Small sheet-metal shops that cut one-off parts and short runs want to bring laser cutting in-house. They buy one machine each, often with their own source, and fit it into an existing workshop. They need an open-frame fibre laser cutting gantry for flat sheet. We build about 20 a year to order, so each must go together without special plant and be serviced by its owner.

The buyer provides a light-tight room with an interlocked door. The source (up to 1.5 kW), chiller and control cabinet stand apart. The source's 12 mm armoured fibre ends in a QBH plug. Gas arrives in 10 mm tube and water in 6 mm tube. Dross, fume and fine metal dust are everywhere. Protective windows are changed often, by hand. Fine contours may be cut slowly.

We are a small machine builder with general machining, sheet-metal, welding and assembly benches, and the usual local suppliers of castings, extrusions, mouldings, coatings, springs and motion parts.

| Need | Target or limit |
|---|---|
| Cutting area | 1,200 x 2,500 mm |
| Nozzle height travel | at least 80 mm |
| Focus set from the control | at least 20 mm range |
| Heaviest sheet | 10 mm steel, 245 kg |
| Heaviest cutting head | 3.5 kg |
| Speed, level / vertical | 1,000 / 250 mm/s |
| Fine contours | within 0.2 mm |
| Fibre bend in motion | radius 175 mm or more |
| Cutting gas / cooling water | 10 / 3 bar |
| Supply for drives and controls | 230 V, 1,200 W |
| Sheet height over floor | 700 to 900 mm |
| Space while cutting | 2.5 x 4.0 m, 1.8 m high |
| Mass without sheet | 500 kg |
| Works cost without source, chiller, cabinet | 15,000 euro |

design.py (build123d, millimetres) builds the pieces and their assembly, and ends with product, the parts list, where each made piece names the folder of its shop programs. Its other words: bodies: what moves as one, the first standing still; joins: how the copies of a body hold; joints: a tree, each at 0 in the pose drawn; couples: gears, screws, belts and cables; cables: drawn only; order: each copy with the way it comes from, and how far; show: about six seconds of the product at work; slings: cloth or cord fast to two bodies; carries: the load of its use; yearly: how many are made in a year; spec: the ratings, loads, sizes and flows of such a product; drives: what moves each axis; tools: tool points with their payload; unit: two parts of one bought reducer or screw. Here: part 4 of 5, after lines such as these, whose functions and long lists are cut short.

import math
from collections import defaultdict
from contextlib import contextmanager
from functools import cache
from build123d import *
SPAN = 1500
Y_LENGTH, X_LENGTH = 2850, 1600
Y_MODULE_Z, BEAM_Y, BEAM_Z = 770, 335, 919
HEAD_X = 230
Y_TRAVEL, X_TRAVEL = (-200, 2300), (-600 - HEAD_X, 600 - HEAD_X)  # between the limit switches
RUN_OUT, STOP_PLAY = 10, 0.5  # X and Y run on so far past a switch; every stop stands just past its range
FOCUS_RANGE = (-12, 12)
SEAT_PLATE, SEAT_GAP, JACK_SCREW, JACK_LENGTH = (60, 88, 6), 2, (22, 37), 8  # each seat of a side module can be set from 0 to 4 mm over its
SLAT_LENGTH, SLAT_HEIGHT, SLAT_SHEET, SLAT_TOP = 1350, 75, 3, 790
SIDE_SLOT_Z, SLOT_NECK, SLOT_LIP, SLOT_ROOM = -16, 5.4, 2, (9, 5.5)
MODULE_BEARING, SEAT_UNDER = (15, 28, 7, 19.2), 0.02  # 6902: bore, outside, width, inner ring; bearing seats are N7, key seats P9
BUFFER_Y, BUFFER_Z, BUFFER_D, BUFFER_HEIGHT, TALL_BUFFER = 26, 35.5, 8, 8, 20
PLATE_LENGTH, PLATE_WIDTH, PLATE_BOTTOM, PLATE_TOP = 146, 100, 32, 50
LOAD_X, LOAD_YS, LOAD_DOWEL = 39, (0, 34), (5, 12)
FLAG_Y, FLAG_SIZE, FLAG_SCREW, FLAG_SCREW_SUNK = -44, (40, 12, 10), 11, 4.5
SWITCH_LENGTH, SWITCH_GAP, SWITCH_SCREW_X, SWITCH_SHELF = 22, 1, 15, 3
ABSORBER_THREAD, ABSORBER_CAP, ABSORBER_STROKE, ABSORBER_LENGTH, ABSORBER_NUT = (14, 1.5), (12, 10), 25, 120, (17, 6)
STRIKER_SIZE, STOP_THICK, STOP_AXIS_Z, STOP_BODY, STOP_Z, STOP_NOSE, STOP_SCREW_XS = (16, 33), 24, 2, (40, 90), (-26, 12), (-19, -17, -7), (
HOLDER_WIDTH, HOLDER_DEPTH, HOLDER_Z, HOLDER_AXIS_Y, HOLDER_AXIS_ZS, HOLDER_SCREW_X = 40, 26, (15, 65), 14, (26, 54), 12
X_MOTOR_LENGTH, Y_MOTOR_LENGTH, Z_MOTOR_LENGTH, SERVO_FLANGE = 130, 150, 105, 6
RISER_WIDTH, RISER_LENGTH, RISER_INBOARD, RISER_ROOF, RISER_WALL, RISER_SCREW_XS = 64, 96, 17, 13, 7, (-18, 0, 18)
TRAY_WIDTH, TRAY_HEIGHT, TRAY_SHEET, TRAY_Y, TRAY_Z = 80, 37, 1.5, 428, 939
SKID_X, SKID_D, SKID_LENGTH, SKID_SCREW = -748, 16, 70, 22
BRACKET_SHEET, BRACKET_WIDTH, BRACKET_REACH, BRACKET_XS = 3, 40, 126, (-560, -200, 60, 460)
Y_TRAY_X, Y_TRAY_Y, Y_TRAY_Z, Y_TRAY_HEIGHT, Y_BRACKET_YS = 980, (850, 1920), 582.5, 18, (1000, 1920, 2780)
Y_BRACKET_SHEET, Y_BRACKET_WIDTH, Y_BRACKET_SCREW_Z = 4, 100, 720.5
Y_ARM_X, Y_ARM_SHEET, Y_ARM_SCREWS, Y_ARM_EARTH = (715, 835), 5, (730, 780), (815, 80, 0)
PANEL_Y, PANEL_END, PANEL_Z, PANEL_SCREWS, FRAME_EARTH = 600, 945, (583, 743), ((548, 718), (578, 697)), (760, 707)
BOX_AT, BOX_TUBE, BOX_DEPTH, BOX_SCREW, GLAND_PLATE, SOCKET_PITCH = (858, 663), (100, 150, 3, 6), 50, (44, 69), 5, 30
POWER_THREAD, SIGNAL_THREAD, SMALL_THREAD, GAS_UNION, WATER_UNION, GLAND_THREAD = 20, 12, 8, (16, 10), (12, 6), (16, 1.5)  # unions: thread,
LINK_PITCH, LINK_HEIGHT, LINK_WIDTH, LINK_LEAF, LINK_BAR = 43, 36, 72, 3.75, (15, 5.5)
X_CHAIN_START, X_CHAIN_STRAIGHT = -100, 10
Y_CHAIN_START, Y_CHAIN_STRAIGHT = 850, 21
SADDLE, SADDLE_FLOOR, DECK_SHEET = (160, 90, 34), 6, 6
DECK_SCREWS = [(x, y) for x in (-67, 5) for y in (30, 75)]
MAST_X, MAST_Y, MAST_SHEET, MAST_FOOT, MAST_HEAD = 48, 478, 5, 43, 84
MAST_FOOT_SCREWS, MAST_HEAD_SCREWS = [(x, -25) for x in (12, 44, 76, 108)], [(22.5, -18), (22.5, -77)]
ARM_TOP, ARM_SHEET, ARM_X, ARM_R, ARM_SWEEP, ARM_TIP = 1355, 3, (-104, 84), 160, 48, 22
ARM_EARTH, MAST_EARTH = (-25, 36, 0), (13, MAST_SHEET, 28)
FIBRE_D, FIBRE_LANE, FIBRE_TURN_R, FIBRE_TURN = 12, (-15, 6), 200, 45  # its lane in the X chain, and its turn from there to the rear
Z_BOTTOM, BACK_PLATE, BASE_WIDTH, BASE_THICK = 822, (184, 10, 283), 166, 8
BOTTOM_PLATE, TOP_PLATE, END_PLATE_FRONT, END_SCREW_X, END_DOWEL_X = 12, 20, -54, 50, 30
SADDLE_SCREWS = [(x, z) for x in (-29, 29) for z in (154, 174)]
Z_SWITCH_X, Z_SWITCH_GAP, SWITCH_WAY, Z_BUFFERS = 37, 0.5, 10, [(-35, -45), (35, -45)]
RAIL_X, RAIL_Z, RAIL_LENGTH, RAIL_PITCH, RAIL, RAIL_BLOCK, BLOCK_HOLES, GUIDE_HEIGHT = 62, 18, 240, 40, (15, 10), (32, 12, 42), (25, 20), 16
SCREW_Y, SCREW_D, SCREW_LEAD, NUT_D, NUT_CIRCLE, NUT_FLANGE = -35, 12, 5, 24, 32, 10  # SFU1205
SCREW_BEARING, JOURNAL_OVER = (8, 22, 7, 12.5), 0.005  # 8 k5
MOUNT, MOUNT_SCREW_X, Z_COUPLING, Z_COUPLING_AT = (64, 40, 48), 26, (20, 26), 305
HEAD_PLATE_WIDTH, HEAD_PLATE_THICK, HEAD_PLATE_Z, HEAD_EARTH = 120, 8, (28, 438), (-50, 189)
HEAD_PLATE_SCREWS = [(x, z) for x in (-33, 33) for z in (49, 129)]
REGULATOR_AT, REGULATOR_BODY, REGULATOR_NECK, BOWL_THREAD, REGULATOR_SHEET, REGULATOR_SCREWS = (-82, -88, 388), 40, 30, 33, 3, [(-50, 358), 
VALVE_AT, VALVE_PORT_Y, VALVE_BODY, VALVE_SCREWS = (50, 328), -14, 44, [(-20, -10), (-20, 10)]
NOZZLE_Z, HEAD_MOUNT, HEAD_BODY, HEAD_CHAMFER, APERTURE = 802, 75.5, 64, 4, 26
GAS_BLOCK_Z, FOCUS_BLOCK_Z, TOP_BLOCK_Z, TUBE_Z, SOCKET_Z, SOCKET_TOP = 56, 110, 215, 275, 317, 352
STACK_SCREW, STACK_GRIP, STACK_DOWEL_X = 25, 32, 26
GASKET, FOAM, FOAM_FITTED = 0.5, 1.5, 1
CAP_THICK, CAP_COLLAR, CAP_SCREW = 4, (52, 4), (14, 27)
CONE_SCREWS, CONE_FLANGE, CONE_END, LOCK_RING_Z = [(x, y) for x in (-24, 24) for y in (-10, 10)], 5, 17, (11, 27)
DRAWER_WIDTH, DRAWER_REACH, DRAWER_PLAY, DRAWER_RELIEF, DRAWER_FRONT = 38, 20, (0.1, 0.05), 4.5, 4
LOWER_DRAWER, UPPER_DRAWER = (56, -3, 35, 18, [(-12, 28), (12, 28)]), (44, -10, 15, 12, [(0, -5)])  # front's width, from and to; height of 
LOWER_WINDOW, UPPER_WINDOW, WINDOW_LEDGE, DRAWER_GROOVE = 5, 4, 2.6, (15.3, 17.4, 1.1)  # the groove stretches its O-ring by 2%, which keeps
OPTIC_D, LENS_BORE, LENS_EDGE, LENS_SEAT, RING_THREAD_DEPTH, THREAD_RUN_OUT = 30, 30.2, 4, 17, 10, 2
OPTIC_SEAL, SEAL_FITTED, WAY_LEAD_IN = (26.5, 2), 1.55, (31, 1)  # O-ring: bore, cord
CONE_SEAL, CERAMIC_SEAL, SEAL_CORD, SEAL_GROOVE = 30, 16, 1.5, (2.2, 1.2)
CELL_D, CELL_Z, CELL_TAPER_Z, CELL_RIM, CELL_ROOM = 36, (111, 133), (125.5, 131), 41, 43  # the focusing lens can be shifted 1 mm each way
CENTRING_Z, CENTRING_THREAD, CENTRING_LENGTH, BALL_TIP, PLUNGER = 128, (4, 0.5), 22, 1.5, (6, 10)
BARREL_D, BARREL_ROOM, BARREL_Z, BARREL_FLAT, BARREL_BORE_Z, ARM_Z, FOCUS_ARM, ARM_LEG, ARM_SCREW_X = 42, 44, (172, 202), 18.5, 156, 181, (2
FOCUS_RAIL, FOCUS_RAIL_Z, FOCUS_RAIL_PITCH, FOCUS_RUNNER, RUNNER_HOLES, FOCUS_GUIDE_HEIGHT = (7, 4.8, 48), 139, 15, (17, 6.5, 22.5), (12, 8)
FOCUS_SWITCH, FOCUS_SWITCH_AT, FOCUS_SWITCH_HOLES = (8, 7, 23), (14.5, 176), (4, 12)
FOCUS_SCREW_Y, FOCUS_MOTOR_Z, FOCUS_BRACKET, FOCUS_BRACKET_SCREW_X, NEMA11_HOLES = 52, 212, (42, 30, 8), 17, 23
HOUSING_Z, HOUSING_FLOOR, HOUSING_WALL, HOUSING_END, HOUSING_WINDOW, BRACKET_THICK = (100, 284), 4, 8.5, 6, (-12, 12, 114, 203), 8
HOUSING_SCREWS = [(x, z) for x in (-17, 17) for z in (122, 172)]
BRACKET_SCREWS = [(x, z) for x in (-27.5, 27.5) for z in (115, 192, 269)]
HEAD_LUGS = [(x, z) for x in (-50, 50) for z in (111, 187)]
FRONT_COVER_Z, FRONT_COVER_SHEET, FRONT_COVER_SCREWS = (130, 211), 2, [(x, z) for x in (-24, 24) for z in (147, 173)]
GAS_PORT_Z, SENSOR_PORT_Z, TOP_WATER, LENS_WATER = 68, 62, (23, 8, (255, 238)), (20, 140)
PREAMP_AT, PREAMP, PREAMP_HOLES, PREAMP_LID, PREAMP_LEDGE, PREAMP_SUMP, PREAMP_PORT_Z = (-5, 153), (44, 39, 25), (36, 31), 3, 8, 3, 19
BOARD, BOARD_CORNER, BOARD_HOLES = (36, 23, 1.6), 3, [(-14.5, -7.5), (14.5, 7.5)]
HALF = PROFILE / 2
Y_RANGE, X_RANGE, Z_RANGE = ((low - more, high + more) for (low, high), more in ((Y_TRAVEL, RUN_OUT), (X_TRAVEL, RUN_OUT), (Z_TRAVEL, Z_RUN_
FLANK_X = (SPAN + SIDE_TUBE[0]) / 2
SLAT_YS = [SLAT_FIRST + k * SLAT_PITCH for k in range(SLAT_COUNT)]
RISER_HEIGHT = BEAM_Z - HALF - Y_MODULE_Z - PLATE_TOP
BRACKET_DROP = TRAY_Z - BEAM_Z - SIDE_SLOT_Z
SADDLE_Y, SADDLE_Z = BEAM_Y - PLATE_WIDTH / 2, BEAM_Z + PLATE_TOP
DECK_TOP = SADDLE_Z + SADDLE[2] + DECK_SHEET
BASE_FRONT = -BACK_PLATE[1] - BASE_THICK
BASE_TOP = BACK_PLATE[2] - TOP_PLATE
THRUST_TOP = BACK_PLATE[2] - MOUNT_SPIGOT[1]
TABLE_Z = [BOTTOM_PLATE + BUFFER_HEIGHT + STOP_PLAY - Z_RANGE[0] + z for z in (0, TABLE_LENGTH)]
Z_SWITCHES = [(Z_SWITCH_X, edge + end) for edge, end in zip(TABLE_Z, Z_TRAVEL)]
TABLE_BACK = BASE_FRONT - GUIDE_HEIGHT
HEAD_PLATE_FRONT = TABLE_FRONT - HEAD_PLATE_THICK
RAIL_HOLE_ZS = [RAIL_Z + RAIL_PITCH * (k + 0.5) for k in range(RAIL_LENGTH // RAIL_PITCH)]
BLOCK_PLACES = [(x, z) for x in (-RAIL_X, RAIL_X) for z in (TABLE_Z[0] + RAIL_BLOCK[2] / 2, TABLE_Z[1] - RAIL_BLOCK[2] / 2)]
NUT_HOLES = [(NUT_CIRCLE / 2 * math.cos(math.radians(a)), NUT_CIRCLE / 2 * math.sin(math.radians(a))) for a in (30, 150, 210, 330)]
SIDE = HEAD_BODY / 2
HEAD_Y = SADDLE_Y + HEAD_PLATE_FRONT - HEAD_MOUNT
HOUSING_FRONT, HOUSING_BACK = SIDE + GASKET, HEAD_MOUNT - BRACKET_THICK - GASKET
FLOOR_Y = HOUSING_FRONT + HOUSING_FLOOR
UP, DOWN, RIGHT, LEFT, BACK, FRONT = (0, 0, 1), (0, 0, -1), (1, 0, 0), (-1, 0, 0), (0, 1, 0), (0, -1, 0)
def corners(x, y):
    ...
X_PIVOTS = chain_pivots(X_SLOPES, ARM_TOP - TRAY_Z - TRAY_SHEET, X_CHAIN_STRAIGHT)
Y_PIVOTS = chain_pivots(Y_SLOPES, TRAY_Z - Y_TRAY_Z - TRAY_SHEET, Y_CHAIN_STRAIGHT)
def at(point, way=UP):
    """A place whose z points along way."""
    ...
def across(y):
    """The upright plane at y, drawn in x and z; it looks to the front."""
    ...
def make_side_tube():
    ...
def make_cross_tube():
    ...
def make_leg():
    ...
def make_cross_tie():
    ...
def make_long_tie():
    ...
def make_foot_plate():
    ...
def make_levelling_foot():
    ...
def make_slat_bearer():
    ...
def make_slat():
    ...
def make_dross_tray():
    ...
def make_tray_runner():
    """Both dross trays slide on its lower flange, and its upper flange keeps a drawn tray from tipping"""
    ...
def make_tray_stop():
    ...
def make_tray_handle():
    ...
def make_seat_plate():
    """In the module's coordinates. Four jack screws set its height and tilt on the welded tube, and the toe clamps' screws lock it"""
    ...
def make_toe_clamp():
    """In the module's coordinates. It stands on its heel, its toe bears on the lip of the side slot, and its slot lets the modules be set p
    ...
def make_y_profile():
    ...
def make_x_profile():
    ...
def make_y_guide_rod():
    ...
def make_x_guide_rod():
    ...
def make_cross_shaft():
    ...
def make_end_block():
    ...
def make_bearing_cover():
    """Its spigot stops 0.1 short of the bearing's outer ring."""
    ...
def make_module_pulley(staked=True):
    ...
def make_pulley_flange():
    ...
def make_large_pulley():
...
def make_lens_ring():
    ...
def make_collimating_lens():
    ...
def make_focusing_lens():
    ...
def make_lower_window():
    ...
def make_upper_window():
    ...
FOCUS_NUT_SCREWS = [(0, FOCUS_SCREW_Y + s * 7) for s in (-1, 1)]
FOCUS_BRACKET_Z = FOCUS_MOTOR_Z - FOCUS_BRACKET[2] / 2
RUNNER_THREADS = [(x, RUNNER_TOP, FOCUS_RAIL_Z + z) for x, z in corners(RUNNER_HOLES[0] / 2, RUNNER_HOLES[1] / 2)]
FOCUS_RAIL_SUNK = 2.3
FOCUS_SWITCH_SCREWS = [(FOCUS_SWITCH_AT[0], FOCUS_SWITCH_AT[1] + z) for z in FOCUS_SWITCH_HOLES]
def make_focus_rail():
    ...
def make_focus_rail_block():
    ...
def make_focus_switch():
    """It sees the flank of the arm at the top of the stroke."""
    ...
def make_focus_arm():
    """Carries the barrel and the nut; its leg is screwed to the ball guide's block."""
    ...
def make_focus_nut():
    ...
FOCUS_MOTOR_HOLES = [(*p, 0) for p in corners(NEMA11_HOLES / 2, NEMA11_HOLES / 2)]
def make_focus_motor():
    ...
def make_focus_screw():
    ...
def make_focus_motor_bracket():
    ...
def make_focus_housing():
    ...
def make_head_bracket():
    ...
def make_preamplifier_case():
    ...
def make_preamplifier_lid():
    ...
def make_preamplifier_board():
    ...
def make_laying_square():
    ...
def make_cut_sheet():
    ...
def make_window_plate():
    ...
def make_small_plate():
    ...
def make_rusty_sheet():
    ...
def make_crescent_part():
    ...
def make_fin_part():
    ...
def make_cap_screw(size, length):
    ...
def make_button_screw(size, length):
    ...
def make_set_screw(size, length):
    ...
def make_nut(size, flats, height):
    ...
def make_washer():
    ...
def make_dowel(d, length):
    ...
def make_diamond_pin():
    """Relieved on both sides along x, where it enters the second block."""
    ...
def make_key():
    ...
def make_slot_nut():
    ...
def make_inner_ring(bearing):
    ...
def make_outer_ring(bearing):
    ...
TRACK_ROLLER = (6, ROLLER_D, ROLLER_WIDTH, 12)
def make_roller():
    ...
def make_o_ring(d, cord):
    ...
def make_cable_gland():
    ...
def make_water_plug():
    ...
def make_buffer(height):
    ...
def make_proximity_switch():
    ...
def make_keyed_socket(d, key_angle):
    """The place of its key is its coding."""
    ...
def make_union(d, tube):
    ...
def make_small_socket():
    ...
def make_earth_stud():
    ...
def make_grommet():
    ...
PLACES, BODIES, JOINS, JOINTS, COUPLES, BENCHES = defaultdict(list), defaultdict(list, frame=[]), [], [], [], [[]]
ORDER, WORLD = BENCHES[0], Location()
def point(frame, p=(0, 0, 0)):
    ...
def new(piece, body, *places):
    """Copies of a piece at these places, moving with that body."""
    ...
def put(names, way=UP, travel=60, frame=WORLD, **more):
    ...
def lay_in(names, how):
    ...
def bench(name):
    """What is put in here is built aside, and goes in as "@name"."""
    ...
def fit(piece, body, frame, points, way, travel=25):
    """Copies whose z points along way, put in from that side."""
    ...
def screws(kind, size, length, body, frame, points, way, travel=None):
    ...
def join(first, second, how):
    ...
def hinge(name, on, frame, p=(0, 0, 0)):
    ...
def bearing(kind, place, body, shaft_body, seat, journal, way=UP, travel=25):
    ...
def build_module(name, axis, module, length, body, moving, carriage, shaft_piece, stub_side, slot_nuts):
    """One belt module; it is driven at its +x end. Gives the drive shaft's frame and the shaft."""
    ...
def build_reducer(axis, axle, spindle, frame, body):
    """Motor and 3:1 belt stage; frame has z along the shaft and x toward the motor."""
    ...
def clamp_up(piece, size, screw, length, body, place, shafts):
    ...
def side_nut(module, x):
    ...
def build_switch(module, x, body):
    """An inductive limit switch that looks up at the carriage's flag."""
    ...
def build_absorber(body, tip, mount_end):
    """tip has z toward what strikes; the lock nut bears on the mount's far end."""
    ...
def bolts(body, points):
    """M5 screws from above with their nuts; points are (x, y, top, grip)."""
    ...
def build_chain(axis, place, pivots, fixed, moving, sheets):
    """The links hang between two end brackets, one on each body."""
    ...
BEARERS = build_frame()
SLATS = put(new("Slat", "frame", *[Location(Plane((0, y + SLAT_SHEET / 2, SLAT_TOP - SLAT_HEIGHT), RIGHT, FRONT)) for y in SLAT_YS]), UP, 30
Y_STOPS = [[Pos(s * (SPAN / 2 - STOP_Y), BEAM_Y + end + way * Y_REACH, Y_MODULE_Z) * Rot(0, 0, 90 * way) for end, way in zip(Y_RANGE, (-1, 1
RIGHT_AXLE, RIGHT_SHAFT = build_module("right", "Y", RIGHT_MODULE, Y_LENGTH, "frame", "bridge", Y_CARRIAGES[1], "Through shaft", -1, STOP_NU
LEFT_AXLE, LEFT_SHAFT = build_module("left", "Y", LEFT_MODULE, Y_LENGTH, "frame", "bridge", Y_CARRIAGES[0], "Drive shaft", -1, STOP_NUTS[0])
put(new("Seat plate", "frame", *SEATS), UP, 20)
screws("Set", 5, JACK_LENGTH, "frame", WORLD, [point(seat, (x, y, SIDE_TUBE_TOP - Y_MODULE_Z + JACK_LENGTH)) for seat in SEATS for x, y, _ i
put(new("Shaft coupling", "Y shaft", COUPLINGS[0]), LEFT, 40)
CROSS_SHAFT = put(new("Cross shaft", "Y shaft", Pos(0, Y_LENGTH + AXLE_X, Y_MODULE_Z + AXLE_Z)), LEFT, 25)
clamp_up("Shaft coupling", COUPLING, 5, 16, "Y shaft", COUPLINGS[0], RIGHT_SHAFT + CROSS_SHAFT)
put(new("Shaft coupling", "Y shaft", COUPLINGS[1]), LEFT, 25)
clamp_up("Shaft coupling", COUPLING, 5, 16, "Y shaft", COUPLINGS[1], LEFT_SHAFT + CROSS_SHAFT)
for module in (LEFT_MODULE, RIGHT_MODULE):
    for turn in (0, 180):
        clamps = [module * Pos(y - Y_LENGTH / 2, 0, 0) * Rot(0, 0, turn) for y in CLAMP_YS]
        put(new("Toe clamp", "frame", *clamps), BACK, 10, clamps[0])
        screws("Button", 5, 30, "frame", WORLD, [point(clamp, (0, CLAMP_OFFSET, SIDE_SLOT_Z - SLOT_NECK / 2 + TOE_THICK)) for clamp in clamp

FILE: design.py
for s, stops in zip((-1, 1), Y_STOPS):
    for stop in stops:
        with bench(name := f"end stop {len(PLACES['End stop']) + 1}"):
            put(new("End stop", "frame", stop))
            build_absorber("frame", stop * at((0, 0, STOP_AXIS_Z), LEFT), STOP_BODY[1])
            if s > 0:
                fit("Proximity switch", "frame", stop, [(STOP_SWITCH_X, 0, PLATE_BOTTOM - STRIKER_SIZE[1] - SWITCH_GAP)], UP, 30)
                fit("Switch nut", "frame", stop, [(STOP_SWITCH_X, 0, STOP_NOSE[1])], DOWN, 15)
        put([f"@{name}"], (s, 0, 0), 30)
        screws("Cap", 5, 30, "frame", WORLD, [Vector(point(stop, (x, 0, SIDE_SLOT_Z))) + (s * STOP_THICK / 2, 0, 0) for x in STOP_SCREW_XS], (s, 0, 0))
Y_MOTOR = build_reducer("Y", RIGHT_AXLE, RIGHT_SHAFT, Location(Plane(RIGHT_AXLE.position, DOWN, RIGHT)), "frame")
Y_SWITCHES = [point(stop, (STOP_SWITCH_X, 0, PLATE_BOTTOM - STRIKER_SIZE[1] - SWITCH_GAP - SWITCH_LENGTH)) for stop in Y_STOPS[1]]

# Y chain's tray (two lengths, spot welded to their brackets) and connector panel
with bench("Y tray"):
    trays = [put(new("Y chain tray", "frame", Pos(Y_TRAY_X, y - Y_TRAY_Y[0], Y_TRAY_Z) * Rot(0, 0, 90))) for y in Y_TRAY_Y]
    brackets = put(new("Y tray bracket", "frame", *[Location(Plane((FLANK_X, y, Y_TRAY_Z - Y_BRACKET_SHEET), BACK, DOWN)) for y in Y_BRACKET_YS]), (-0.6, 0, -0.8), 30)
    for k, tray in enumerate(trays):
        join(tray, brackets[k:k + 2], "weld")
put(["@Y tray"], RIGHT, 20)
screws("Button", 5, 10, "frame", WORLD, [(FLANK_X + Y_BRACKET_SHEET, y, Y_BRACKET_SCREW_Z) for y in Y_BRACKET_YS], RIGHT)
put(new("Connector panel", "frame", WORLD), RIGHT, 20)
screws("Button", 5, 10, "frame", WORLD, [(FLANK_X + BRACKET_SHEET, y, z) for y, z in PANEL_SCREWS], RIGHT)
fit("Grommet", "frame", WORLD, [PORTS["fibre"]], FRONT)
for lead, piece, _ in UNIONS + SOCKETS:
    fit(piece, "frame", WORLD, [PORTS[lead]], FRONT)
FRAME_STUD = (FLANK_X, *FRAME_EARTH)
fit("Earth stud", "frame", WORLD, [PANEL_EARTH], BACK, 10)
fit("Earth stud", "frame", WORLD, [FRAME_STUD], RIGHT, 10)
GLANDS = at((BOX_AT[0], PANEL_BACK + BOX_DEPTH, BOX_AT[1]), BACK)
put(new("Panel box", "frame", Pos(BOX_AT[0], PANEL_BACK + BOX_DEPTH / 2, BOX_AT[1]) * Rot(0, 0, 90)), BACK, 20)
put(new("Gland plate", "frame", GLANDS), BACK, 20)
screws("Cap", 4, 60, "frame", GLANDS, [(*p, GLAND_PLATE) for p in corners(*BOX_SCREW)], UP)
fit("Cable gland", "frame", GLANDS, [(*p, GLAND_PLATE) for p in BOX_GRID], UP, 10)

# Bridge
BEAM = Pos(0, BEAM_Y, BEAM_Z) * Rot(0, 0, 180)
X_CARRIAGE = BEAM * Pos(-HEAD_X, 0, 0)
X_SWITCH_XS = [-HEAD_X - end - way * FLAG_SIZE[0] / 2 for end, way in zip(X_TRAVEL, (-1, 1))]
RISERS = [Pos(s * (SPAN / 2 - RISER_INBOARD), BEAM_Y, Y_MODULE_Z + PLATE_TOP) * Rot(0, 0, 90 - 90 * s) for s in (-1, 1)]
beam_nuts = [side_nut(BEAM, x) for x in (*(x + SWITCH_SCREW_X for x in X_SWITCH_XS), *(-x for x in (*BRACKET_XS, *Y_ARM_SCREWS)))]
beam_nuts += [riser * at((x, 0, RISER_HEIGHT + SLOT_LIP), DOWN) for riser in RISERS for x in RISER_SCREW_XS]
X_AXLE, X_SHAFT = build_module("beam", "X", BEAM, X_LENGTH, "bridge", "carriage", X_CARRIAGE, "Drive shaft", 1, beam_nuts)
with bench("bridge"):
    put(["@beam module"])
    for riser in RISERS:
        put(new("Riser", "bridge", riser), DOWN, 20)
        screws("Cap", 5, 20, "bridge", riser, [(x, 0, RISER_HEIGHT - RISER_ROOF) for x in RISER_SCREW_XS], DOWN)
put(["@bridge"])
for riser in RISERS:
    screws("Cap", 6, 65, "bridge", riser, [(*p, RISER_HEIGHT - 12) for p in RISER_SCREWS], UP)
X_MOTOR = build_reducer("X", X_AXLE, X_SHAFT, Location(Plane(X_AXLE.position, LEFT, FRONT)), "bridge")
X_SWITCHES = [build_switch(BEAM, x, "bridge") for x in X_SWITCH_XS]
BEAM_REAR = Pos(0, BEAM_Y + HALF, TRAY_Z)
put(new("Y chain arm", "bridge", BEAM_REAR), BACK, 20)
screws("Button", 5, 12, "bridge", BEAM_REAR, [(x, Y_ARM_SHEET, -BRACKET_DROP) for x in Y_ARM_SCREWS], BACK)
fit("Earth stud", "bridge", BEAM_REAR, [Y_ARM_EARTH], UP, 10)
for side, xs in (("Left", BRACKET_XS[:2]), ("Right", BRACKET_XS[2:])):
    with bench(f"{side} tray"):
        tray = put(new(f"{side} chain tray", "bridge", Pos(0, TRAY_Y, TRAY_Z)))
        join(tray, put(new("Tray bracket", "bridge", *[BEAM_REAR * Pos(x, 0, 0) for x in xs]), DOWN, 20), "weld")
        if side == "Left":
            put(new("Chain skid", "bridge", Pos(SKID_X, TRAY_Y, TRAY_Z + TRAY_SHEET + SKID_D / 2) * Rot(0, 0, 90)), UP, 40)
            screws("Button", 5, 10, "bridge", WORLD, [(SKID_X, TRAY_Y + s * SKID_SCREW, TRAY_Z) for s in (-1, 1)], DOWN)
    put([f"@{side} tray"], BACK, 20)
screws("Button", 5, 10, "bridge", BEAM_REAR, [(x, BRACKET_SHEET, -BRACKET_DROP) for x in BRACKET_XS], BACK)

# X carriage and Z slide
SADDLE_PLACE, Z_FRAME = Pos(HEAD_X, SADDLE_Y, SADDLE_Z), Pos(HEAD_X, SADDLE_Y, Z_BOTTOM)
SCREW_AXIS = Z_FRAME * Pos(0, SCREW_Y, 0)
put(new("Saddle", "carriage", SADDLE_PLACE))
screws("Cap", 6, 30, "carriage", SADDLE_PLACE, [(*p, SADDLE[2] - 12) for p in SADDLE_HOLES], UP)
BACK_PLATE_COPY = put(new("Z back plate", "carriage", Z_FRAME), FRONT, 20)
put(new("Z base", "carriage", Z_FRAME), FRONT, 20)
screws("Cap", 6, 30, "carriage", Z_FRAME, [(x, BASE_FRONT, z) for x, z in SADDLE_SCREWS], FRONT)
with bench("absorber holder"):
    put(new("Absorber holder", "carriage", Z_FRAME))
    X_REACH = SPAN / 2 - RISER_INBOARD - RISER_WIDTH / 2 - HEAD_X - X_RANGE[1] - STOP_PLAY
    for s, z in zip((-1, 1), HOLDER_AXIS_ZS):
        build_absorber("carriage", Z_FRAME * at((s * X_REACH, HOLDER_AXIS_Y, z), (s, 0, 0)), X_REACH + HOLDER_WIDTH / 2)
put(["@absorber holder"], BACK, 90)
screws("Cap", 6, 35, "carriage", Z_FRAME, [(x, HOLDER_DEPTH, z) for x, z in HOLDER_SCREWS], BACK)
fit("Proximity switch", "carriage", Z_FRAME, [(x, TABLE_BACK + Z_SWITCH_GAP, z) for x, z in Z_SWITCHES], FRONT, 35)  # close, as they see the aluminium table
fit("Switch nut", "carriage", Z_FRAME, [(x, BASE_FRONT, z) for x, z in Z_SWITCHES], FRONT, 20)
for x in (-RAIL_X, RAIL_X):
    rail = new("Z rail", "carriage", Z_FRAME * Pos(x, BASE_FRONT, 0))
    runners = new("Z rail block", "slide", *[Z_FRAME * Pos(i, BASE_FRONT, z) for i, z in BLOCK_PLACES if i == x])
    put(rail + runners, FRONT, 20)
    seats = [Z_FRAME * at((x, BASE_FRONT - RAIL[1] + 4.5, z), FRONT) for z in RAIL_HOLE_ZS]
    for holes, shift in ((seats[1::2], -RAIL_PITCH / 3), (seats[::2], RAIL_PITCH / 3)):  # the blocks are slid off the screws' holes
        put(new("Cap screw M3x12", "carriage", *holes), FRONT, 26, aside={runner: [0, 0, shift] for runner in runners})
with bench("screw and table"):
    put(new("Z table", "slide", Z_FRAME))
    BALL_SCREW = new("Ball screw", "Z screw", SCREW_AXIS)
    put(BALL_SCREW + new("Ball nut", "slide", SCREW_AXIS * Pos(0, 0, TABLE_Z[1])), UP, 150)
    screws("Cap", 4, 20, "slide", SCREW_AXIS, [(*p, TABLE_Z[1] + NUT_FLANGE) for p in NUT_HOLES], UP)
    bottom = new("Z bottom plate", "carriage", Z_FRAME)
    bearing("Screw bearing", SCREW_AXIS * Pos(0, 0, BOTTOM_PLATE - SCREW_BEARING[2]), "carriage", "Z screw", bottom, BALL_SCREW, DOWN, 12)
    put(bottom, DOWN, 20)
    top = put(new("Z top plate", "carriage", Z_FRAME * Pos(0, 0, BASE_TOP)), UP, 50)
    for k in (2, 1):
        bearing("Thrust bearing", SCREW_AXIS * Pos(0, 0, THRUST_TOP - k * SCREW_BEARING[2]), "carriage", "Z screw", top, BALL_SCREW, UP, 40)
    fit("Nut M8, thread lock", "Z screw", SCREW_AXIS, [(0, 0, THRUST_TOP)], UP)
    fit("Buffer", "carriage", Z_FRAME, [(*p, BOTTOM_PLATE) for p in Z_BUFFERS], UP, 6)
    fit("Tall buffer", "carriage", Z_FRAME, [(*p, BASE_TOP) for p in Z_BUFFERS], DOWN, 10)
join(fit("Dowel 4x16", "carriage", Z_FRAME, [(END_DOWEL_X, -1, z) for z in END_PLATE_ZS], FRONT, 20), BACK_PLATE_COPY, "press")
put(["@screw and table"], FRONT, 30)
screws("Cap", 5, 20, "carriage", Z_FRAME, [(s * END_SCREW_X, 0, z) for s in (-1, 1) for z in END_PLATE_ZS], BACK)
screws("Cap", 3, 12, "slide", Z_FRAME, [(x, TABLE_BACK - 8.5, z) for x, z in BLOCK_SCREWS], FRONT)
MOUNT_PLACE = SCREW_AXIS * Pos(0, 0, BACK_PLATE[2])
Z_MOTOR = MOUNT_PLACE * Pos(0, 0, MOUNT[2]) * Location(Plane((0, 0, 0), BACK, DOWN))
put(new("Z motor mount", "carriage", MOUNT_PLACE), UP, 30)
screws("Cap", 4, 20, "carriage", MOUNT_PLACE, [(s * MOUNT_SCREW_X, 0, 10) for s in (-1, 1)], UP)
put(new("Z coupling", "Z screw", SCREW_AXIS * Pos(0, 0, Z_COUPLING_AT)), UP, 45)
put(new("Z motor", "carriage", Z_MOTOR) + new("Z motor rotor", "Z screw", Z_MOTOR), UP, 30)
screws("Cap", 4, 12, "carriage", MOUNT_PLACE, [(*p, MOUNT[2] + SERVO_FLANGE) for p in Z_MOTOR_HOLES], UP)
clamp_up("Z coupling", Z_COUPLING, 2.5, 8, "Z screw", SCREW_AXIS * Pos(0, 0, Z_COUPLING_AT), BALL_SCREW + ["Z motor rotor-1"])
hinge("Z screw", "carriage", SCREW_AXIS, (0, 0, BASE_TOP))
put(new("Head plate", "slide", Z_FRAME), FRONT, 20)
screws("Cap", 5, 12, "slide", Z_FRAME, [(x, HEAD_PLATE_FRONT + 5.2, z) for x, z in HEAD_PLATE_SCREWS], FRONT)
EARTH_STUD = Z_FRAME * at((HEAD_EARTH[0], HEAD_PLATE_FRONT, HEAD_EARTH[1]), FRONT)
put(new("Earth stud", "slide", EARTH_STUD), FRONT, 10)

# Mast and chains
DECK, MAST = SADDLE_PLACE * Pos(0, 0, SADDLE[2]), Pos(MAST_X, MAST_Y, DECK_TOP)
put(new("Mast deck", "carriage", DECK))
screws("Button", 5, 16, "carriage", DECK, [(*p, DECK_SHEET) for p in DECK_SCREWS], UP)
put(new("Mast", "carriage", MAST))
screws("Button", 5, 12, "carriage", MAST, [(*p, MAST_SHEET) for p in MAST_FOOT_SCREWS], UP)
ARM = Pos(0, TRAY_Y, ARM_TOP)
CABLE_ARM = put(new("Cable arm", "carriage", ARM))
bolts("carriage", [(MAST_X + x, MAST_Y + y, ARM_TOP, ARM_SHEET + MAST_SHEET) for x, y in MAST_HEAD_SCREWS])
fit("Earth stud", "carriage", MAST, [MAST_EARTH], BACK, 10)
fit("Earth stud", "carriage", ARM, [ARM_EARTH], UP, 10)
X_CHAIN = Pos(X_CHAIN_START, TRAY_Y, ARM_TOP + LINK_HEIGHT / 2) * Rot(0, 0, 180)
Y_CHAIN = Pos(Y_TRAY_X, Y_CHAIN_START, TRAY_Z + LINK_HEIGHT / 2) * Rot(0, 0, 90)
SLINGS = build_chain("X", X_CHAIN, X_PIVOTS, "bridge", "carriage", (ARM_SHEET, TRAY_SHEET))
SLINGS += build_chain("Y", Y_CHAIN, Y_PIVOTS, "frame", "bridge", (Y_ARM_SHEET, TRAY_SHEET))

# Regulator and valve
REGULATOR, VALVE = Z_FRAME * Pos(*REGULATOR_AT), Z_FRAME * Pos(VALVE_AT[0], HEAD_PLATE_FRONT, VALVE_AT[1])
put(new("Regulator bracket", "slide", Z_FRAME), FRONT, 20)
screws("Button", 4, 10, "slide", Z_FRAME, [(x, HEAD_PLATE_FRONT - REGULATOR_SHEET, z) for x, z in REGULATOR_SCREWS], FRONT)
put(new("Regulator", "slide", REGULATOR), DOWN, 50)
put(new("Filter bowl", "slide", REGULATOR * Pos(0, 0, -REGULATOR_BODY / 2)), DOWN, 10)
fit("Regulator nut", "slide", REGULATOR, [(0, 0, REGULATOR_BODY / 2 + REGULATOR_SHEET)], UP, 45)
GAUGE = REGULATOR * at((0, -REGULATOR_BODY / 2, -5), FRONT)
put(new("Gauge", "slide", GAUGE) + new("Gauge dial", "slide", GAUGE), FRONT, 15)
put(new("Gas valve", "slide", VALVE), FRONT, 20)
screws("Button", 4, 10, "slide", VALVE, [(x, -3, z) for x, z in VALVE_SCREWS], FRONT)
for s in (-1, 1):
    fit("Gas fitting", "slide", REGULATOR, [(s * REGULATOR_BODY / 2, 0, 0)], (s, 0, 0), 10)
    fit("Gas fitting", "slide", VALVE, [(0, VALVE_PORT_Y, s * VALVE_BODY / 2)], (0, 0, s), 10)

# Cutting head
HEAD = Pos(HEAD_X, HEAD_Y, NOZZLE_Z)
FOCUS_MOTOR = HEAD * Pos(0, FOCUS_SCREW_Y, FOCUS_MOTOR_Z)
PREAMP_PLACE = HEAD * at((-SIDE, *PREAMP_AT), LEFT)


def mount_lens(piece, body, seat):
    """Lens, O-ring and threaded ring; seat is the shoulder, z toward the mouth."""
    put(new(piece, body, seat), UP, 25, seat)
    put(new("O-ring 26.5x2", body, seat * Pos(0, 0, LENS_EDGE + SEAL_FITTED / 2)), UP, 25, seat)
    put(new("Lens ring", body, seat * Pos(0, 0, LENS_EDGE + SEAL_FITTED)), UP, 20, seat)


def dress_drawer(kind, place, sizes):
    """The foam is stuck on behind the front, and the thumb screws are run through it."""
    gasket = put(new(f"{kind} drawer gasket", "slide", place * Location(across(DRAWER_FACE + FOAM))), BACK, 60)
    join(gasket, [f"{kind} drawer-1"], "glue")
    fit("Thumb screw", "slide", place, [(x, DRAWER_FACE - DRAWER_FRONT, z) for x, z in sizes[4]], FRONT, 20)


with bench("lower drawer"):
    LOWER = HEAD * Pos(0, 0, LOWER_DRAWER_Z)
    put(new("Lower drawer", "slide", LOWER))
    put(new("O-ring 26.5x2", "slide", LOWER * Pos(0, 0, WINDOW_LEDGE + SEAL_FITTED / 2)), UP, 40)
    put(new("Lower window", "slide", LOWER * Pos(0, 0, WINDOW_LEDGE + SEAL_FITTED)), UP, 40)
    put(new("Lens ring", "slide", LOWER * Pos(0, 0, LOWER_RING_Z)), UP, 30)
    put(new("O-ring 30x1.5", "slide", LOWER * Pos(0, 0, (DRAWER_PLAY[0] + DRAWER_GROOVE[2]) / 2)), DOWN, 10)
    dress_drawer("Lower", LOWER, LOWER_DRAWER)
with bench("upper drawer"):
    UPPER = HEAD * Pos(0, 0, UPPER_DRAWER_Z) * Rot(0, 180, 0)
    put(new("Upper drawer", "slide", UPPER))
    put(new("Upper window", "slide", UPPER * Pos(0, 0, SEAL_FITTED)), UP, 20)
    put(new("O-ring 26.5x2", "slide", UPPER * Pos(0, 0, SEAL_FITTED / 2)), UP, 20)
    dress_drawer("Upper", UPPER, UPPER_DRAWER)
with bench("lens cell"):
    put(new("Lens cell", "slide", HEAD))
    mount_lens("Focusing lens", "slide", HEAD * at((0, 0, CELL_Z[0] + LENS_SEAT), DOWN))
with bench("lens barrel"):
    put(new("Lens barrel", "focus", HEAD))
    mount_lens("Collimating lens", "focus", HEAD * Pos(0, 0, BARREL_Z[1] - LENS_SEAT))
with bench("focus drive"):
    put(new("Focus motor bracket", "slide", HEAD))
    put(new("Focus motor", "slide", FOCUS_MOTOR) + new("Focus screw", "focus rotor", FOCUS_MOTOR), UP, 65)
    screws("Cap", 2.5, 12, "slide", FOCUS_MOTOR, [(x, y, -FOCUS_BRACKET[2]) for x, y, _ in FOCUS_MOTOR_HOLES], DOWN)
    with bench("focus arm"):
        put(new("Focus arm", "focus", HEAD))
        put(new("Focus nut", "focus", HEAD * Pos(0, FOCUS_SCREW_Y, ARM_Z + FOCUS_ARM[2] / 2)), UP, 12)
        screws("Cap", 2.5, 8, "focus", HEAD, [(*p, ARM_Z + FOCUS_ARM[2] / 2 + 3) for p in FOCUS_NUT_SCREWS], UP)
    put(["@focus arm"], DOWN, 40)
with bench("preamplifier"):
    put(new("Preamplifier case", "slide", PREAMP_PLACE))
    put(new("Preamplifier board", "slide", PREAMP_PLACE * Pos(0, 0, PREAMP_LEDGE)), UP, 20, PREAMP_PLACE)
    screws("Cap", 2, 6, "slide", PREAMP_PLACE, [(*p, PREAMP_LEDGE + BOARD[2]) for p in BOARD_HOLES], UP)
    for s in (-1, 1):
        fit("Small socket", "slide", PREAMP_PLACE, [(s * PREAMP[0] / 2, 0, PREAMP_PORT_Z)], (s, 0, 0), 8)

with bench("head"):
    focus_block = put(new("Focus block", "slide", HEAD))
    put(["@lens cell"], DOWN, 30)
    for way in CENTRING_WAYS:
        fit("Centring screw", "slide", HEAD, [Vector(way) * BALL_R + (0, 0, CENTRING_Z)], way)
    plunger = HEAD * at((0, BALL_R, CENTRING_Z), BACK)
    put(new("Spring plunger", "slide", plunger) + new("Plunger pin", "slide", plunger), BACK, 15)
    runner = new("Focus rail block", "focus", HEAD)
    put(new("Focus rail", "slide", HEAD) + runner, BACK, 15)
    seats = [HEAD * at((0, SIDE + FOCUS_RAIL[1] - FOCUS_RAIL_SUNK, z), BACK) for z in FOCUS_RAIL_HOLE_ZS]
    for holes, shift in zip((seats[2:], seats[:2]), FOCUS_RANGE):  # the block is slid off the screws' holes
        put(new("Cap screw M2x6, thread lock", "slide", *holes), BACK, 15, aside={runner[0]: [0, 0, shift]})
    put(["@lens barrel"], UP, 50)
    put(new("Housing gasket", "slide", HEAD * Location(across(HOUSING_FRONT))), BACK, 20)
    put(new("Focus housing", "slide", HEAD), BACK, 20)
    screws("Cap", 4, 12, "slide", HEAD, [(x, FLOOR_Y, z) for x, z in HOUSING_SCREWS], BACK)
    put(new("Focus switch", "slide", HEAD), BACK, 35)
    screws("Cap", 2, 10, "slide", HEAD, [(x, FLOOR_Y + FOCUS_SWITCH[1], z) for x, z in FOCUS_SWITCH_SCREWS], BACK)
    put(["@focus drive"], BACK, 55)
    screws("Cap", 3, 30, "slide", HEAD, [(s * FOCUS_BRACKET_SCREW_X, FLOOR_Y + FOCUS_BRACKET[1] - 3.5, FOCUS_BRACKET_Z) for s in (-1, 1)], BACK)
    screws("Cap", 2, 6, "focus", HEAD, [(x, y + ARM_LEG, z) for x, y, z in RUNNER_THREADS], BACK)
    screws("Cap", 3, 50, "focus", HEAD, [(s * ARM_SCREW_X, BARREL_FLAT + FOCUS_ARM[1], ARM_Z) for s in (-1, 1)], BACK)
    FOCUS_SOCKET = (0, FOCUS_SCREW_Y, HOUSING_Z[1])
    fit("Focus socket", "slide", HEAD, [FOCUS_SOCKET], UP, 12)
    put(new("Bracket gasket", "slide", HEAD * Location(across(HOUSING_BACK + GASKET))), BACK, 20)
    put(new("Head bracket", "slide", HEAD), BACK, 20)
    screws("Cap", 4, 12, "slide", HEAD, [(x, HEAD_MOUNT - 4.5, z) for x, z in BRACKET_SCREWS], BACK)
    for piece, z, way in (("Gas block", FOCUS_BLOCK_Z, DOWN), ("Top block", TOP_BLOCK_Z, UP)):
        for pin, s in (("Dowel 3x10", -1), ("Diamond pin", 1)):
            join(fit(pin, "slide", HEAD, [(s * STACK_DOWEL_X, 0, z - 5 * way[2])], way, 12), focus_block, "press")
        put(new("Block gasket", "slide", HEAD * Pos(0, 0, min(z, z + GASKET * way[2]))), way, 12)
        put(new(piece, "slide", HEAD), way, 12)
        screws("Cap", 4, 40, "slide", HEAD, [(*p, z + STACK_GRIP * way[2]) for p in corners(STACK_SCREW, STACK_SCREW)], way)
    fit("Water plug", "slide", HEAD, [(*TOP_WATER[:2], TUBE_Z)], UP, 8)
    put(new("Top cap", "slide", HEAD * Pos(0, 0, TUBE_Z)), UP, 15)
    screws("Button", 3, 10, "slide", HEAD, [(*p, TUBE_Z + CAP_THICK) for p in corners(*CAP_SCREW)], UP)
    for piece in ("Collimator tube", "Fibre socket"):
        put(new(piece, "slide", HEAD), UP, 20)
    put(new("O-ring 30x1.5", "slide", HEAD * Pos(0, 0, GAS_BLOCK_Z + SEAL_GROOVE[1] / 2)), DOWN, 10)
    put(new("Sensor cone", "slide", HEAD), DOWN, 10)
    screws("Cap", 3, 10, "slide", HEAD, [(*p, GAS_BLOCK_Z - CONE_FLANGE) for p in CONE_SCREWS], DOWN)
    put(new("Contact pin", "slide", HEAD * Pos(*CONTACT_AT)), DOWN, 12)
    put(new("O-ring 16x1.5", "slide", HEAD * Pos(0, 0, CONE_END - SEAL_GROOVE[1] / 2)), DOWN, 10)
    for piece in ("Ceramic ring", "Lock ring", "Nozzle"):
        put(new(piece, "slide", HEAD), DOWN, 20)
    put(["@lower drawer"], FRONT, 60)
    put(["@upper drawer"], FRONT, 60)
    put(new("Front cover", "slide", HEAD * Location(across(-SIDE))), FRONT, 10)
    screws("Button", 3, 6, "slide", HEAD, [(x, -SIDE - FRONT_COVER_SHEET, z) for x, z in FRONT_COVER_SCREWS], FRONT)
    fit("Sensor socket", "slide", HEAD, [(-SIDE, 0, SENSOR_PORT_Z)], LEFT, 10)
    fit("Gas elbow", "slide", HEAD, [(SIDE, 0, GAS_PORT_Z)], RIGHT, 10)
    fit("Water elbow", "slide", HEAD, [(-SIDE, *LENS_WATER)], LEFT, 10)
    fit("Water elbow", "slide", HEAD, [(SIDE, *LENS_WATER), (SIDE, TOP_WATER[1], TOP_WATER[2][0])], RIGHT, 10)
    put(new("Water elbow", "slide", HEAD * at((SIDE, TOP_WATER[1], TOP_WATER[2][1]), RIGHT) * Rot(0, 0, 180)), RIGHT, 10)
put(["@head"], FRONT, 20)
screws("Cap", 6, 14, "slide", HEAD, [(x, HEAD_MOUNT - BRACKET_THICK, z) for x, z in HEAD_LUGS], FRONT)
put(["@preamplifier"], LEFT, 35)
put(new("Preamplifier lid", "slide", PREAMP_PLACE * Pos(0, 0, PREAMP[2])), LEFT, 10)
screws("Cap", 3, 35, "slide", PREAMP_PLACE, [(*p, PREAMP[2] + PREAMP_LID) for p in PREAMP_SCREWS], UP)
put(new("Fibre plug", "slide", HEAD) + new("Fibre plug sleeve", "slide", HEAD), UP, 70)
hinge("focus rotor", "slide", FOCUS_MOTOR)
join(lay_in(new("Cable tie", "carriage", *[ARM * place for place in ARM_TIES]), "tied"), CABLE_ARM, "tie")
join(lay_in(new("Fibre tie", "carriage", *[ARM * place for place in BOW_TIES]), "tied"), CABLE_ARM, "tie")

# The work that lies on the slats: piece, corner, turn, and its length along y
for piece, x, y, turn, length in (("Laying square", -642, -174, 2.5, 615), ("Cut sheet", -200, -212, 0, 598), ("Window plate", -578, 118, 0, 380), ("Small plate", -584, -104, 0, 192), ("Crescent part", -470, 1065, 0, 600), ("Fin part", -442, 1255, 0, 400), ("Rusty sheet", -230, 1745, 0, 550)):
    work = put(new(piece, "frame", Pos(x, y, SLAT_TOP) * Rot(0, 0, turn)), UP, 3)
    join(work, [slat for slat, slat_y in zip(SLATS, SLAT_YS) if y < slat_y < y + length], "rests")


def copies(piece, shape):
    return [place * shape for place in PLACES[piece]]


if __name__ == "__main__":
    assembly = Compound(children=[
        *copies("Cross tube", make_cross_tube()),  # Cross tube
        *copies("Leg", make_leg()),  # Leg
        *copies("Foot plate", make_foot_plate()),  # Foot plate
        *copies("Cross tie", make_cross_tie()),  # Cross tie
        *copies("Long tie", make_long_tie()),  # Long tie
        *copies("Side tube", make_side_tube()),  # Side tube
        *copies("Slat bearer", make_slat_bearer()),  # Slat bearer
        *copies("Tray runner", make_tray_runner()),  # Tray runner
        *copies("Tray stop", make_tray_stop()),  # Tray stop
        *copies("Levelling foot", make_levelling_foot()),  # Levelling foot
        *copies("Nut M16", make_nut(16, 24, 14.8)),  # Nut M16
        *copies("Dross tray", make_dross_tray()),  # Dross tray
        *copies("Tray handle", make_tray_handle()),  # Tray handle
        *copies("Slat", make_slat()),  # Slat
        *copies("Through shaft", make_through_shaft()),  # Through shaft
        *copies("Key", make_key()),  # Key
        *copies("End block", make_end_block()),  # End block
        *copies("Module pulley", make_module_pulley()),  # Module pulley
        *copies("Pulley flange", make_pulley_flange()),  # Pulley flange
        *copies("Set screw M4x8, thread lock", make_set_screw(4, 8)),  # Set screw M4x8, thread lock
        *copies("Pulley bearing outer ring", make_outer_ring(MODULE_BEARING)),  # Pulley bearing outer ring
        *copies("Pulley bearing inner ring", make_inner_ring(MODULE_BEARING)),  # Pulley bearing inner ring
        *copies("Bearing cover", make_bearing_cover()),  # Bearing cover
        *copies("Button screw M4x10", make_button_screw(4, 10)),  # Button screw M4x10
        *copies("Buffer", make_buffer(BUFFER_HEIGHT)),  # Buffer
        *copies("Idler shaft", make_idler_shaft()),  # Idler shaft
        *copies("Roller bar", make_roller_bar()),  # Roller bar
        *copies("Washer M6", make_washer()),  # Washer M6
        *copies("Roller", make_roller()),  # Roller
        *copies("Roller inner ring", make_inner_ring(TRACK_ROLLER)),  # Roller inner ring
        *copies("Cap screw M6x20, thread lock", make_cap_screw(6, 20)),  # Cap screw M6x20, thread lock
        *copies("Eccentric stud", make_eccentric_stud()),  # Eccentric stud
        *copies("Thin nut M5, thread lock", make_nut(5, 8, 2.5)),  # Thin nut M5, thread lock
        *copies("Nut M5, thread lock", make_nut(5, 8, 4.7)),  # Nut M5, thread lock
        *copies("Rod wiper", make_rod_wiper()),  # Rod wiper
        *copies("Button screw M3x8, thread lock", make_button_screw(3, 8)),  # Button screw M3x8, thread lock
        *copies("Carriage plate", make_carriage_plate()),  # Carriage plate
        *copies("Dowel 5x12", make_dowel(*LOAD_DOWEL)),  # Dowel 5x12
        *copies("Striker", make_striker()),  # Striker
        *copies("Cap screw M4x35", make_cap_screw(4, 35)),  # Cap screw M4x35
        *copies("Carriage end cover", make_carriage_end_cover()),  # Carriage end cover
        *copies("Switch flag", make_switch_flag()),  # Switch flag
        *copies("Cap screw M4x12", make_cap_screw(4, 12)),  # Cap screw M4x12
        *copies("Y profile", make_y_profile()),  # Y profile
        *copies("Y guide rod", make_y_guide_rod()),  # Y guide rod
        *copies("Slot nut", make_slot_nut()),  # Slot nut
        *copies("Cap screw M5x100", make_cap_screw(5, 100)),  # Cap screw M5x100
        *copies("Belt clamp", make_belt_clamp()),  # Belt clamp
        *copies("Y belt", make_y_belt()),  # Y belt
        *copies("Belt tensioner", make_belt_tensioner()),  # Belt tensioner
        *copies("Cap screw M3x12", make_cap_screw(3, 12)),  # Cap screw M3x12
        *copies("Belt anchor", make_belt_anchor()),  # Belt anchor
        *copies("Cap screw M3x20", make_cap_screw(3, 20)),  # Cap screw M3x20
        *copies("Cap screw M4x50, thread lock", make_cap_screw(4, 50)),  # Cap screw M4x50, thread lock
        *copies("Drive shaft", make_drive_shaft()),  # Drive shaft
        *copies("Seat plate", make_seat_plate()),  # Seat plate
        *copies("Set screw M5x8, thread lock", make_set_screw(5, JACK_LENGTH)),  # Set screw M5x8, thread lock
        *copies("Shaft coupling", make_shaft_coupling()),  # Shaft coupling
        *copies("Cross shaft", make_cross_shaft()),  # Cross shaft
        *copies("Cap screw M5x16", make_cap_screw(5, 16)),  # Cap screw M5x16
        *copies("Toe clamp", make_toe_clamp()),  # Toe clamp
        *copies("Button screw M5x30", make_button_screw(5, 30)),  # Button screw M5x30
        *copies("End stop", make_end_stop()),  # End stop
        *copies("Shock absorber", make_shock_absorber()),  # Shock absorber
        *copies("Absorber rod", make_absorber_rod()),  # Absorber rod
        *copies("Absorber nut", make_nut(ABSORBER_THREAD[0], *ABSORBER_NUT)),  # Absorber nut
        *copies("Cap screw M5x30", make_cap_screw(5, 30)),  # Cap screw M5x30
        *copies("Motor plate", make_motor_plate()),  # Motor plate
        *copies("Button screw M4x20", make_button_screw(4, 20)),  # Button screw M4x20
        *copies("Y motor", make_y_motor()),  # Y motor
        *copies("Y motor rotor", make_y_motor_rotor()),  # Y motor rotor
        *copies("Motor pulley", make_motor_pulley()),  # Motor pulley
        *copies("Set screw M4x5, thread lock", make_set_screw(4, 5)),  # Set screw M4x5, thread lock
        *copies("Cap screw M5x12, thread lock", make_cap_screw(5, 12)),  # Cap screw M5x12, thread lock
        *copies("Large pulley", make_large_pulley()),  # Large pulley
        *copies("Reducer belt", make_reducer_belt()),  # Reducer belt
        *copies("Guard spacer", make_guard_spacer()),  # Guard spacer
        *copies("Belt hood", make_belt_hood()),  # Belt hood
        *copies("Button screw M4x35", make_button_screw(4, 35)),  # Button screw M4x35
        *copies("Switch bracket", make_switch_bracket()),  # Switch bracket
        *copies("Button screw M5x10, thread lock", make_button_screw(5, 10)),  # Button screw M5x10, thread lock
        *copies("Proximity switch", make_proximity_switch()),  # Proximity switch
        *copies("Switch nut", make_nut(8, 13, 4)),  # Switch nut
        *copies("Y chain tray", make_y_chain_tray()),  # Y chain tray
        *copies("Y tray bracket", make_y_tray_bracket()),  # Y tray bracket
        *copies("Tray bracket", make_tray_bracket()),  # Tray bracket
        *copies("Connector panel", make_connector_panel()),  # Connector panel
        *copies("Grommet", make_grommet()),  # Grommet
        *copies("Gas union", make_union(*GAS_UNION)),  # Gas union
        *copies("Water union", make_union(*WATER_UNION)),  # Water union
        *copies("X power socket", make_keyed_socket(POWER_THREAD, 90)),  # X power socket
        *copies("Y power socket", make_keyed_socket(POWER_THREAD, 210)),  # Y power socket
        *copies("Z power socket", make_keyed_socket(POWER_THREAD, 330)),  # Z power socket
        *copies("Encoder socket", make_keyed_socket(SIGNAL_THREAD, 45)),  # Encoder socket
        *copies("Switch socket", make_keyed_socket(SIGNAL_THREAD, 135)),  # Switch socket
        *copies("Focus socket", make_keyed_socket(SIGNAL_THREAD, 225)),  # Focus socket
        *copies("Valve socket", make_keyed_socket(SIGNAL_THREAD, 315)),  # Valve socket
        *copies("Panel box", make_panel_box()),  # Panel box
        *copies("Gland plate", make_gland_plate()),  # Gland plate
        *copies("Cap screw M4x60", make_cap_screw(4, 60)),  # Cap screw M4x60
        *copies("Earth stud", make_earth_stud()),  # Earth stud
        *copies("X profile", make_x_profile()),  # X profile
        *copies("X guide rod", make_x_guide_rod()),  # X guide rod
        *copies("X belt", make_x_belt()),  # X belt
        *copies("Riser", make_riser()),  # Riser
        *copies("Cap screw M5x20, thread lock", make_cap_screw(5, 20)),  # Cap screw M5x20, thread lock
        *copies("Cap screw M6x65", make_cap_screw(6, 65)),  # Cap screw M6x65
        *copies("X motor", make_x_motor()),  # X motor
        *copies("X motor rotor", make_x_motor_rotor()),  # X motor rotor
        *copies("Belt guard", make_belt_guard()),  # Belt guard
        *copies("Y chain arm", make_y_chain_arm()),  # Y chain arm
        *copies("Button screw M5x12, thread lock", make_button_screw(5, 12)),  # Button screw M5x12, thread lock
        *copies("Left chain tray", make_left_chain_tray()),  # Left chain tray
        *copies("Chain skid", make_chain_skid()),  # Chain skid
        *copies("Right chain tray", make_right_chain_tray()),  # Right chain tray
        *copies("Saddle", make_saddle()),  # Saddle
        *copies("Cap screw M6x30", make_cap_screw(6, 30)),  # Cap screw M6x30
        *copies("Z back plate", make_z_back_plate()),  # Z back plate
        *copies("Z base", make_z_base()),  # Z base
        *copies("Absorber holder", make_absorber_holder()),  # Absorber holder
        *copies("Cap screw M6x35", make_cap_screw(6, 35)),  # Cap screw M6x35
        *copies("Z rail", make_z_rail()),  # Z rail
        *copies("Z rail block", make_z_rail_block()),  # Z rail block
        *copies("Z table", make_z_table()),  # Z table
        *copies("Ball screw", make_ball_screw()),  # Ball screw
        *copies("Ball nut", make_ball_nut()),  # Ball nut
        *copies("Cap screw M4x20", make_cap_screw(4, 20)),  # Cap screw M4x20
        *copies("Z bottom plate", make_z_bottom_plate()),  # Z bottom plate
        *copies("Screw bearing outer ring", make_outer_ring(SCREW_BEARING)),  # Screw bearing outer ring
        *copies("Screw bearing inner ring", make_inner_ring(SCREW_BEARING)),  # Screw bearing inner ring
        *copies("Z top plate", make_z_top_plate()),  # Z top plate
        *copies("Thrust bearing outer ring", make_outer_ring(SCREW_BEARING)),  # Thrust bearing outer ring
        *copies("Thrust bearing inner ring", make_inner_ring(SCREW_BEARING)),  # Thrust bearing inner ring
        *copies("Nut M8, thread lock", make_nut(8, 13, 4)),  # Nut M8, thread lock
        *copies("Tall buffer", make_buffer(TALL_BUFFER)),  # Tall buffer
        *copies("Dowel 4x16", make_dowel(4, 16)),  # Dowel 4x16
        *copies("Z motor mount", make_z_motor_mount()),  # Z motor mount
        *copies("Z coupling", make_z_coupling()),  # Z coupling
        *copies("Z motor", make_z_motor()),  # Z motor
        *copies("Z motor rotor", make_z_motor_rotor()),  # Z motor rotor
        *copies("Cap screw M2.5x8", make_cap_screw(2.5, 8)),  # Cap screw M2.5x8
        *copies("Head plate", make_head_plate()),  # Head plate
        *copies("Mast deck", make_mast_deck()),  # Mast deck
        *copies("Button screw M5x16", make_button_screw(5, 16)),  # Button screw M5x16
        *copies("Mast", make_mast()),  # Mast
        *copies("Cable arm", make_cable_arm()),  # Cable arm
        *copies("X cable chain", make_x_cable_chain()),  # X cable chain
        *copies("X chain caps", make_x_chain_caps()),  # X chain caps
        *copies("Chain end", make_chain_end()),  # Chain end
        *copies("Outer chain end", make_outer_chain_end()),  # Outer chain end
        *copies("Y cable chain", make_y_cable_chain()),  # Y cable chain
        *copies("Y chain caps", make_y_chain_caps()),  # Y chain caps
        *copies("Regulator bracket", make_regulator_bracket()),  # Regulator bracket
        *copies("Regulator", make_regulator()),  # Regulator
        *copies("Filter bowl", make_filter_bowl()),  # Filter bowl
        *copies("Regulator nut", make_regulator_nut()),  # Regulator nut
        *copies("Gauge", make_gauge()),  # Gauge
        *copies("Gauge dial", make_gauge_dial()),  # Gauge dial
        *copies("Gas valve", make_gas_valve()),  # Gas valve
        *copies("Gas fitting", make_gas_fitting()),  # Gas fitting
        *copies("Lens barrel", make_lens_barrel()),  # Lens barrel
        *copies("Collimating lens", make_collimating_lens()),  # Collimating lens
        *copies("O-ring 26.5x2", make_o_ring(*OPTIC_SEAL)),  # O-ring 26.5x2
        *copies("Lens ring", make_lens_ring()),  # Lens ring
        *copies("Focus motor bracket", make_focus_motor_bracket()),  # Focus motor bracket
        *copies("Focus motor", make_focus_motor()),  # Focus motor
        *copies("Focus screw", make_focus_screw()),  # Focus screw
        *copies("Cap screw M2.5x12", make_cap_screw(2.5, 12)),  # Cap screw M2.5x12
        *copies("Focus arm", make_focus_arm()),  # Focus arm
        *copies("Focus nut", make_focus_nut()),  # Focus nut
        *copies("Preamplifier case", make_preamplifier_case()),  # Preamplifier case
        *copies("Preamplifier board", make_preamplifier_board()),  # Preamplifier board
        *copies("Cap screw M2x6, thread lock", make_cap_screw(2, 6)),  # Cap screw M2x6, thread lock
        *copies("Small socket", make_small_socket()),  # Small socket
        *copies("Focus block", make_focus_block()),  # Focus block

        *copies("Focusing lens", make_focusing_lens()),  # Focusing lens
        *copies("Lens cell", make_lens_cell()),  # Lens cell
        *copies("Centring screw", make_centring_screw()),  # Centring screw
        *copies("Spring plunger", make_spring_plunger()),  # Spring plunger
        *copies("Plunger pin", make_plunger_pin()),  # Plunger pin
        *copies("Focus rail", make_focus_rail()),  # Focus rail
        *copies("Focus rail block", make_focus_rail_block()),  # Focus rail block
        *copies("Housing gasket", make_housing_gasket()),  # Housing gasket
        *copies("Focus housing", make_focus_housing()),  # Focus housing
        *copies("Focus switch", make_focus_switch()),  # Focus switch
        *copies("Cap screw M2x10, thread lock", make_cap_screw(2, 10)),  # Cap screw M2x10, thread lock
        *copies("Bracket gasket", make_bracket_gasket()),  # Bracket gasket
        *copies("Cap screw M3x30", make_cap_screw(3, 30)),  # Cap screw M3x30
        *copies("Cap screw M3x50", make_cap_screw(3, 50)),  # Cap screw M3x50
        *copies("Head bracket", make_head_bracket()),  # Head bracket
        *copies("Dowel 3x10", make_dowel(3, 10)),  # Dowel 3x10
        *copies("Diamond pin", make_diamond_pin()),  # Diamond pin
        *copies("Block gasket", make_block_gasket()),  # Block gasket
        *copies("Gas block", make_gas_block()),  # Gas block
        *copies("Cap screw M4x40", make_cap_screw(4, 40)),  # Cap screw M4x40
        *copies("Top block", make_top_block()),  # Top block
        *copies("Water plug", make_water_plug()),  # Water plug
        *copies("Top cap", make_top_cap()),  # Top cap
        *copies("Cable gland", make_cable_gland()),  # Cable gland
        *copies("Collimator tube", make_collimator_tube()),  # Collimator tube
        *copies("Fibre socket", make_fibre_socket()),  # Fibre socket
        *copies("O-ring 30x1.5", make_o_ring(CONE_SEAL, SEAL_CORD)),  # O-ring 30x1.5
        *copies("Sensor cone", make_sensor_cone()),  # Sensor cone
        *copies("Cap screw M3x10", make_cap_screw(3, 10)),  # Cap screw M3x10
        *copies("Contact pin", make_contact_pin()),  # Contact pin
        *copies("O-ring 16x1.5", make_o_ring(CERAMIC_SEAL, SEAL_CORD)),  # O-ring 16x1.5
        *copies("Ceramic ring", make_ceramic_ring()),  # Ceramic ring
        *copies("Lock ring", make_lock_ring()),  # Lock ring
        *copies("Nozzle", make_nozzle()),  # Nozzle
        *copies("Lower drawer", make_lower_drawer()),  # Lower drawer
        *copies("Lower window", make_lower_window()),  # Lower window
        *copies("Lower drawer gasket", make_lower_drawer_gasket()),  # Lower drawer gasket
        *copies("Thumb screw", make_thumb_screw()),  # Thumb screw
        *copies("Button screw M3x10", make_button_screw(3, 10)),  # Button screw M3x10
        *copies("Upper drawer", make_upper_drawer()),  # Upper drawer
        *copies("Upper window", make_upper_window()),  # Upper window
        *copies("Upper drawer gasket", make_upper_drawer_gasket()),  # Upper drawer gasket
        *copies("Front cover", make_front_cover()),  # Front cover
        *copies("Button screw M3x6", make_button_screw(3, 6)),  # Button screw M3x6
        *copies("Sensor socket", make_sensor_socket()),  # Sensor socket
        *copies("Gas elbow", make_gas_elbow()),  # Gas elbow
        *copies("Water elbow", make_water_elbow()),  # Water elbow
        *copies("Cap screw M6x14", make_cap_screw(6, 14)),  # Cap screw M6x14
        *copies("Preamplifier lid", make_preamplifier_lid()),  # Preamplifier lid
        *copies("Cap screw M3x35", make_cap_screw(3, 35)),  # Cap screw M3x35
        *copies("Fibre plug", make_fibre_plug()),  # Fibre plug
        *copies("Fibre plug sleeve", make_fibre_plug_sleeve()),  # Fibre plug sleeve
        *copies("Cable tie", make_cable_tie()),  # Cable tie
        *copies("Fibre tie", make_fibre_tie()),  # Fibre tie
        *copies("Laying square", make_laying_square()),  # Laying square
        *copies("Cut sheet", make_cut_sheet()),  # Cut sheet
        *copies("Window plate", make_window_plate()),  # Window plate
        *copies("Small plate", make_small_plate()),  # Small plate
        *copies("Crescent part", make_crescent_part()),  # Crescent part
        *copies("Fin part", make_fin_part()),  # Fin part
        *copies("Rusty sheet", make_rusty_sheet()),  # Rusty sheet
    ])


# ---------------------------------------------------------------- cables and hoses
# Leads: diameter, finish, and lane in the chains (across, up).
DARK, GREY, WATER, EARTH = "black rubber", "#8e9094 plastic", "#e9e6e2 plastic", "green and yellow plastic"
LEADS = {
    "fibre": (FIBRE_D, "#f2d21c plastic", (FIBRE_LANE[0], -FIBRE_LANE[1])), "gas": (GAS_UNION[1], "#1aa3e0 plastic", (20, 6)),
    "water in": (WATER_UNION[1], WATER, (22, -5)), "water out": (WATER_UNION[1], WATER, (15, -5)),
    "Z power": (7, DARK, (10, 6)), "Z encoder": (6, DARK, (2, 6)), "Z switch 1": (3, DARK, (-3, 6)), "Z switch 2": (3, DARK, (-7, 6)),
    "focus": (6, GREY, (8, -5)), "sensor": (5, GREY, (2, -5)), "valve": (4, DARK, (-3, -4)),
    "X power": (7, DARK, (-13, 6)), "X encoder": (6, DARK, (-20, 6)), "X switch 1": (3, DARK, (-25, 5)), "X switch 2": (3, DARK, (-25, 9)),
    "Y power": (9, DARK, None), "Y encoder": (6, DARK, None), "Y switch 1": (3, DARK, None), "Y switch 2": (3, DARK, None),
    "earth": (4, EARTH, (-26, 0)),
}
BOND_LANE = (-10, -6)  # the earth lead in the X chain and on the arm
TIED = {"gas": (11, 1), "water in": (3, -6), "water out": (-8, 0), "focus": (-3, -10), "sensor": (11, -7), "valve": (-9, -6), "earth": (-8, 6)}  # lanes in the free span


def cable(d, finish, *points):
    """points are (body, place, direction)."""
    return {"d": d, "finish": finish, "through": [[body, [round(v, 2) for v in place], [round(v, 3) for v in Vector(way).normalized()]] for body, place, way in points]}
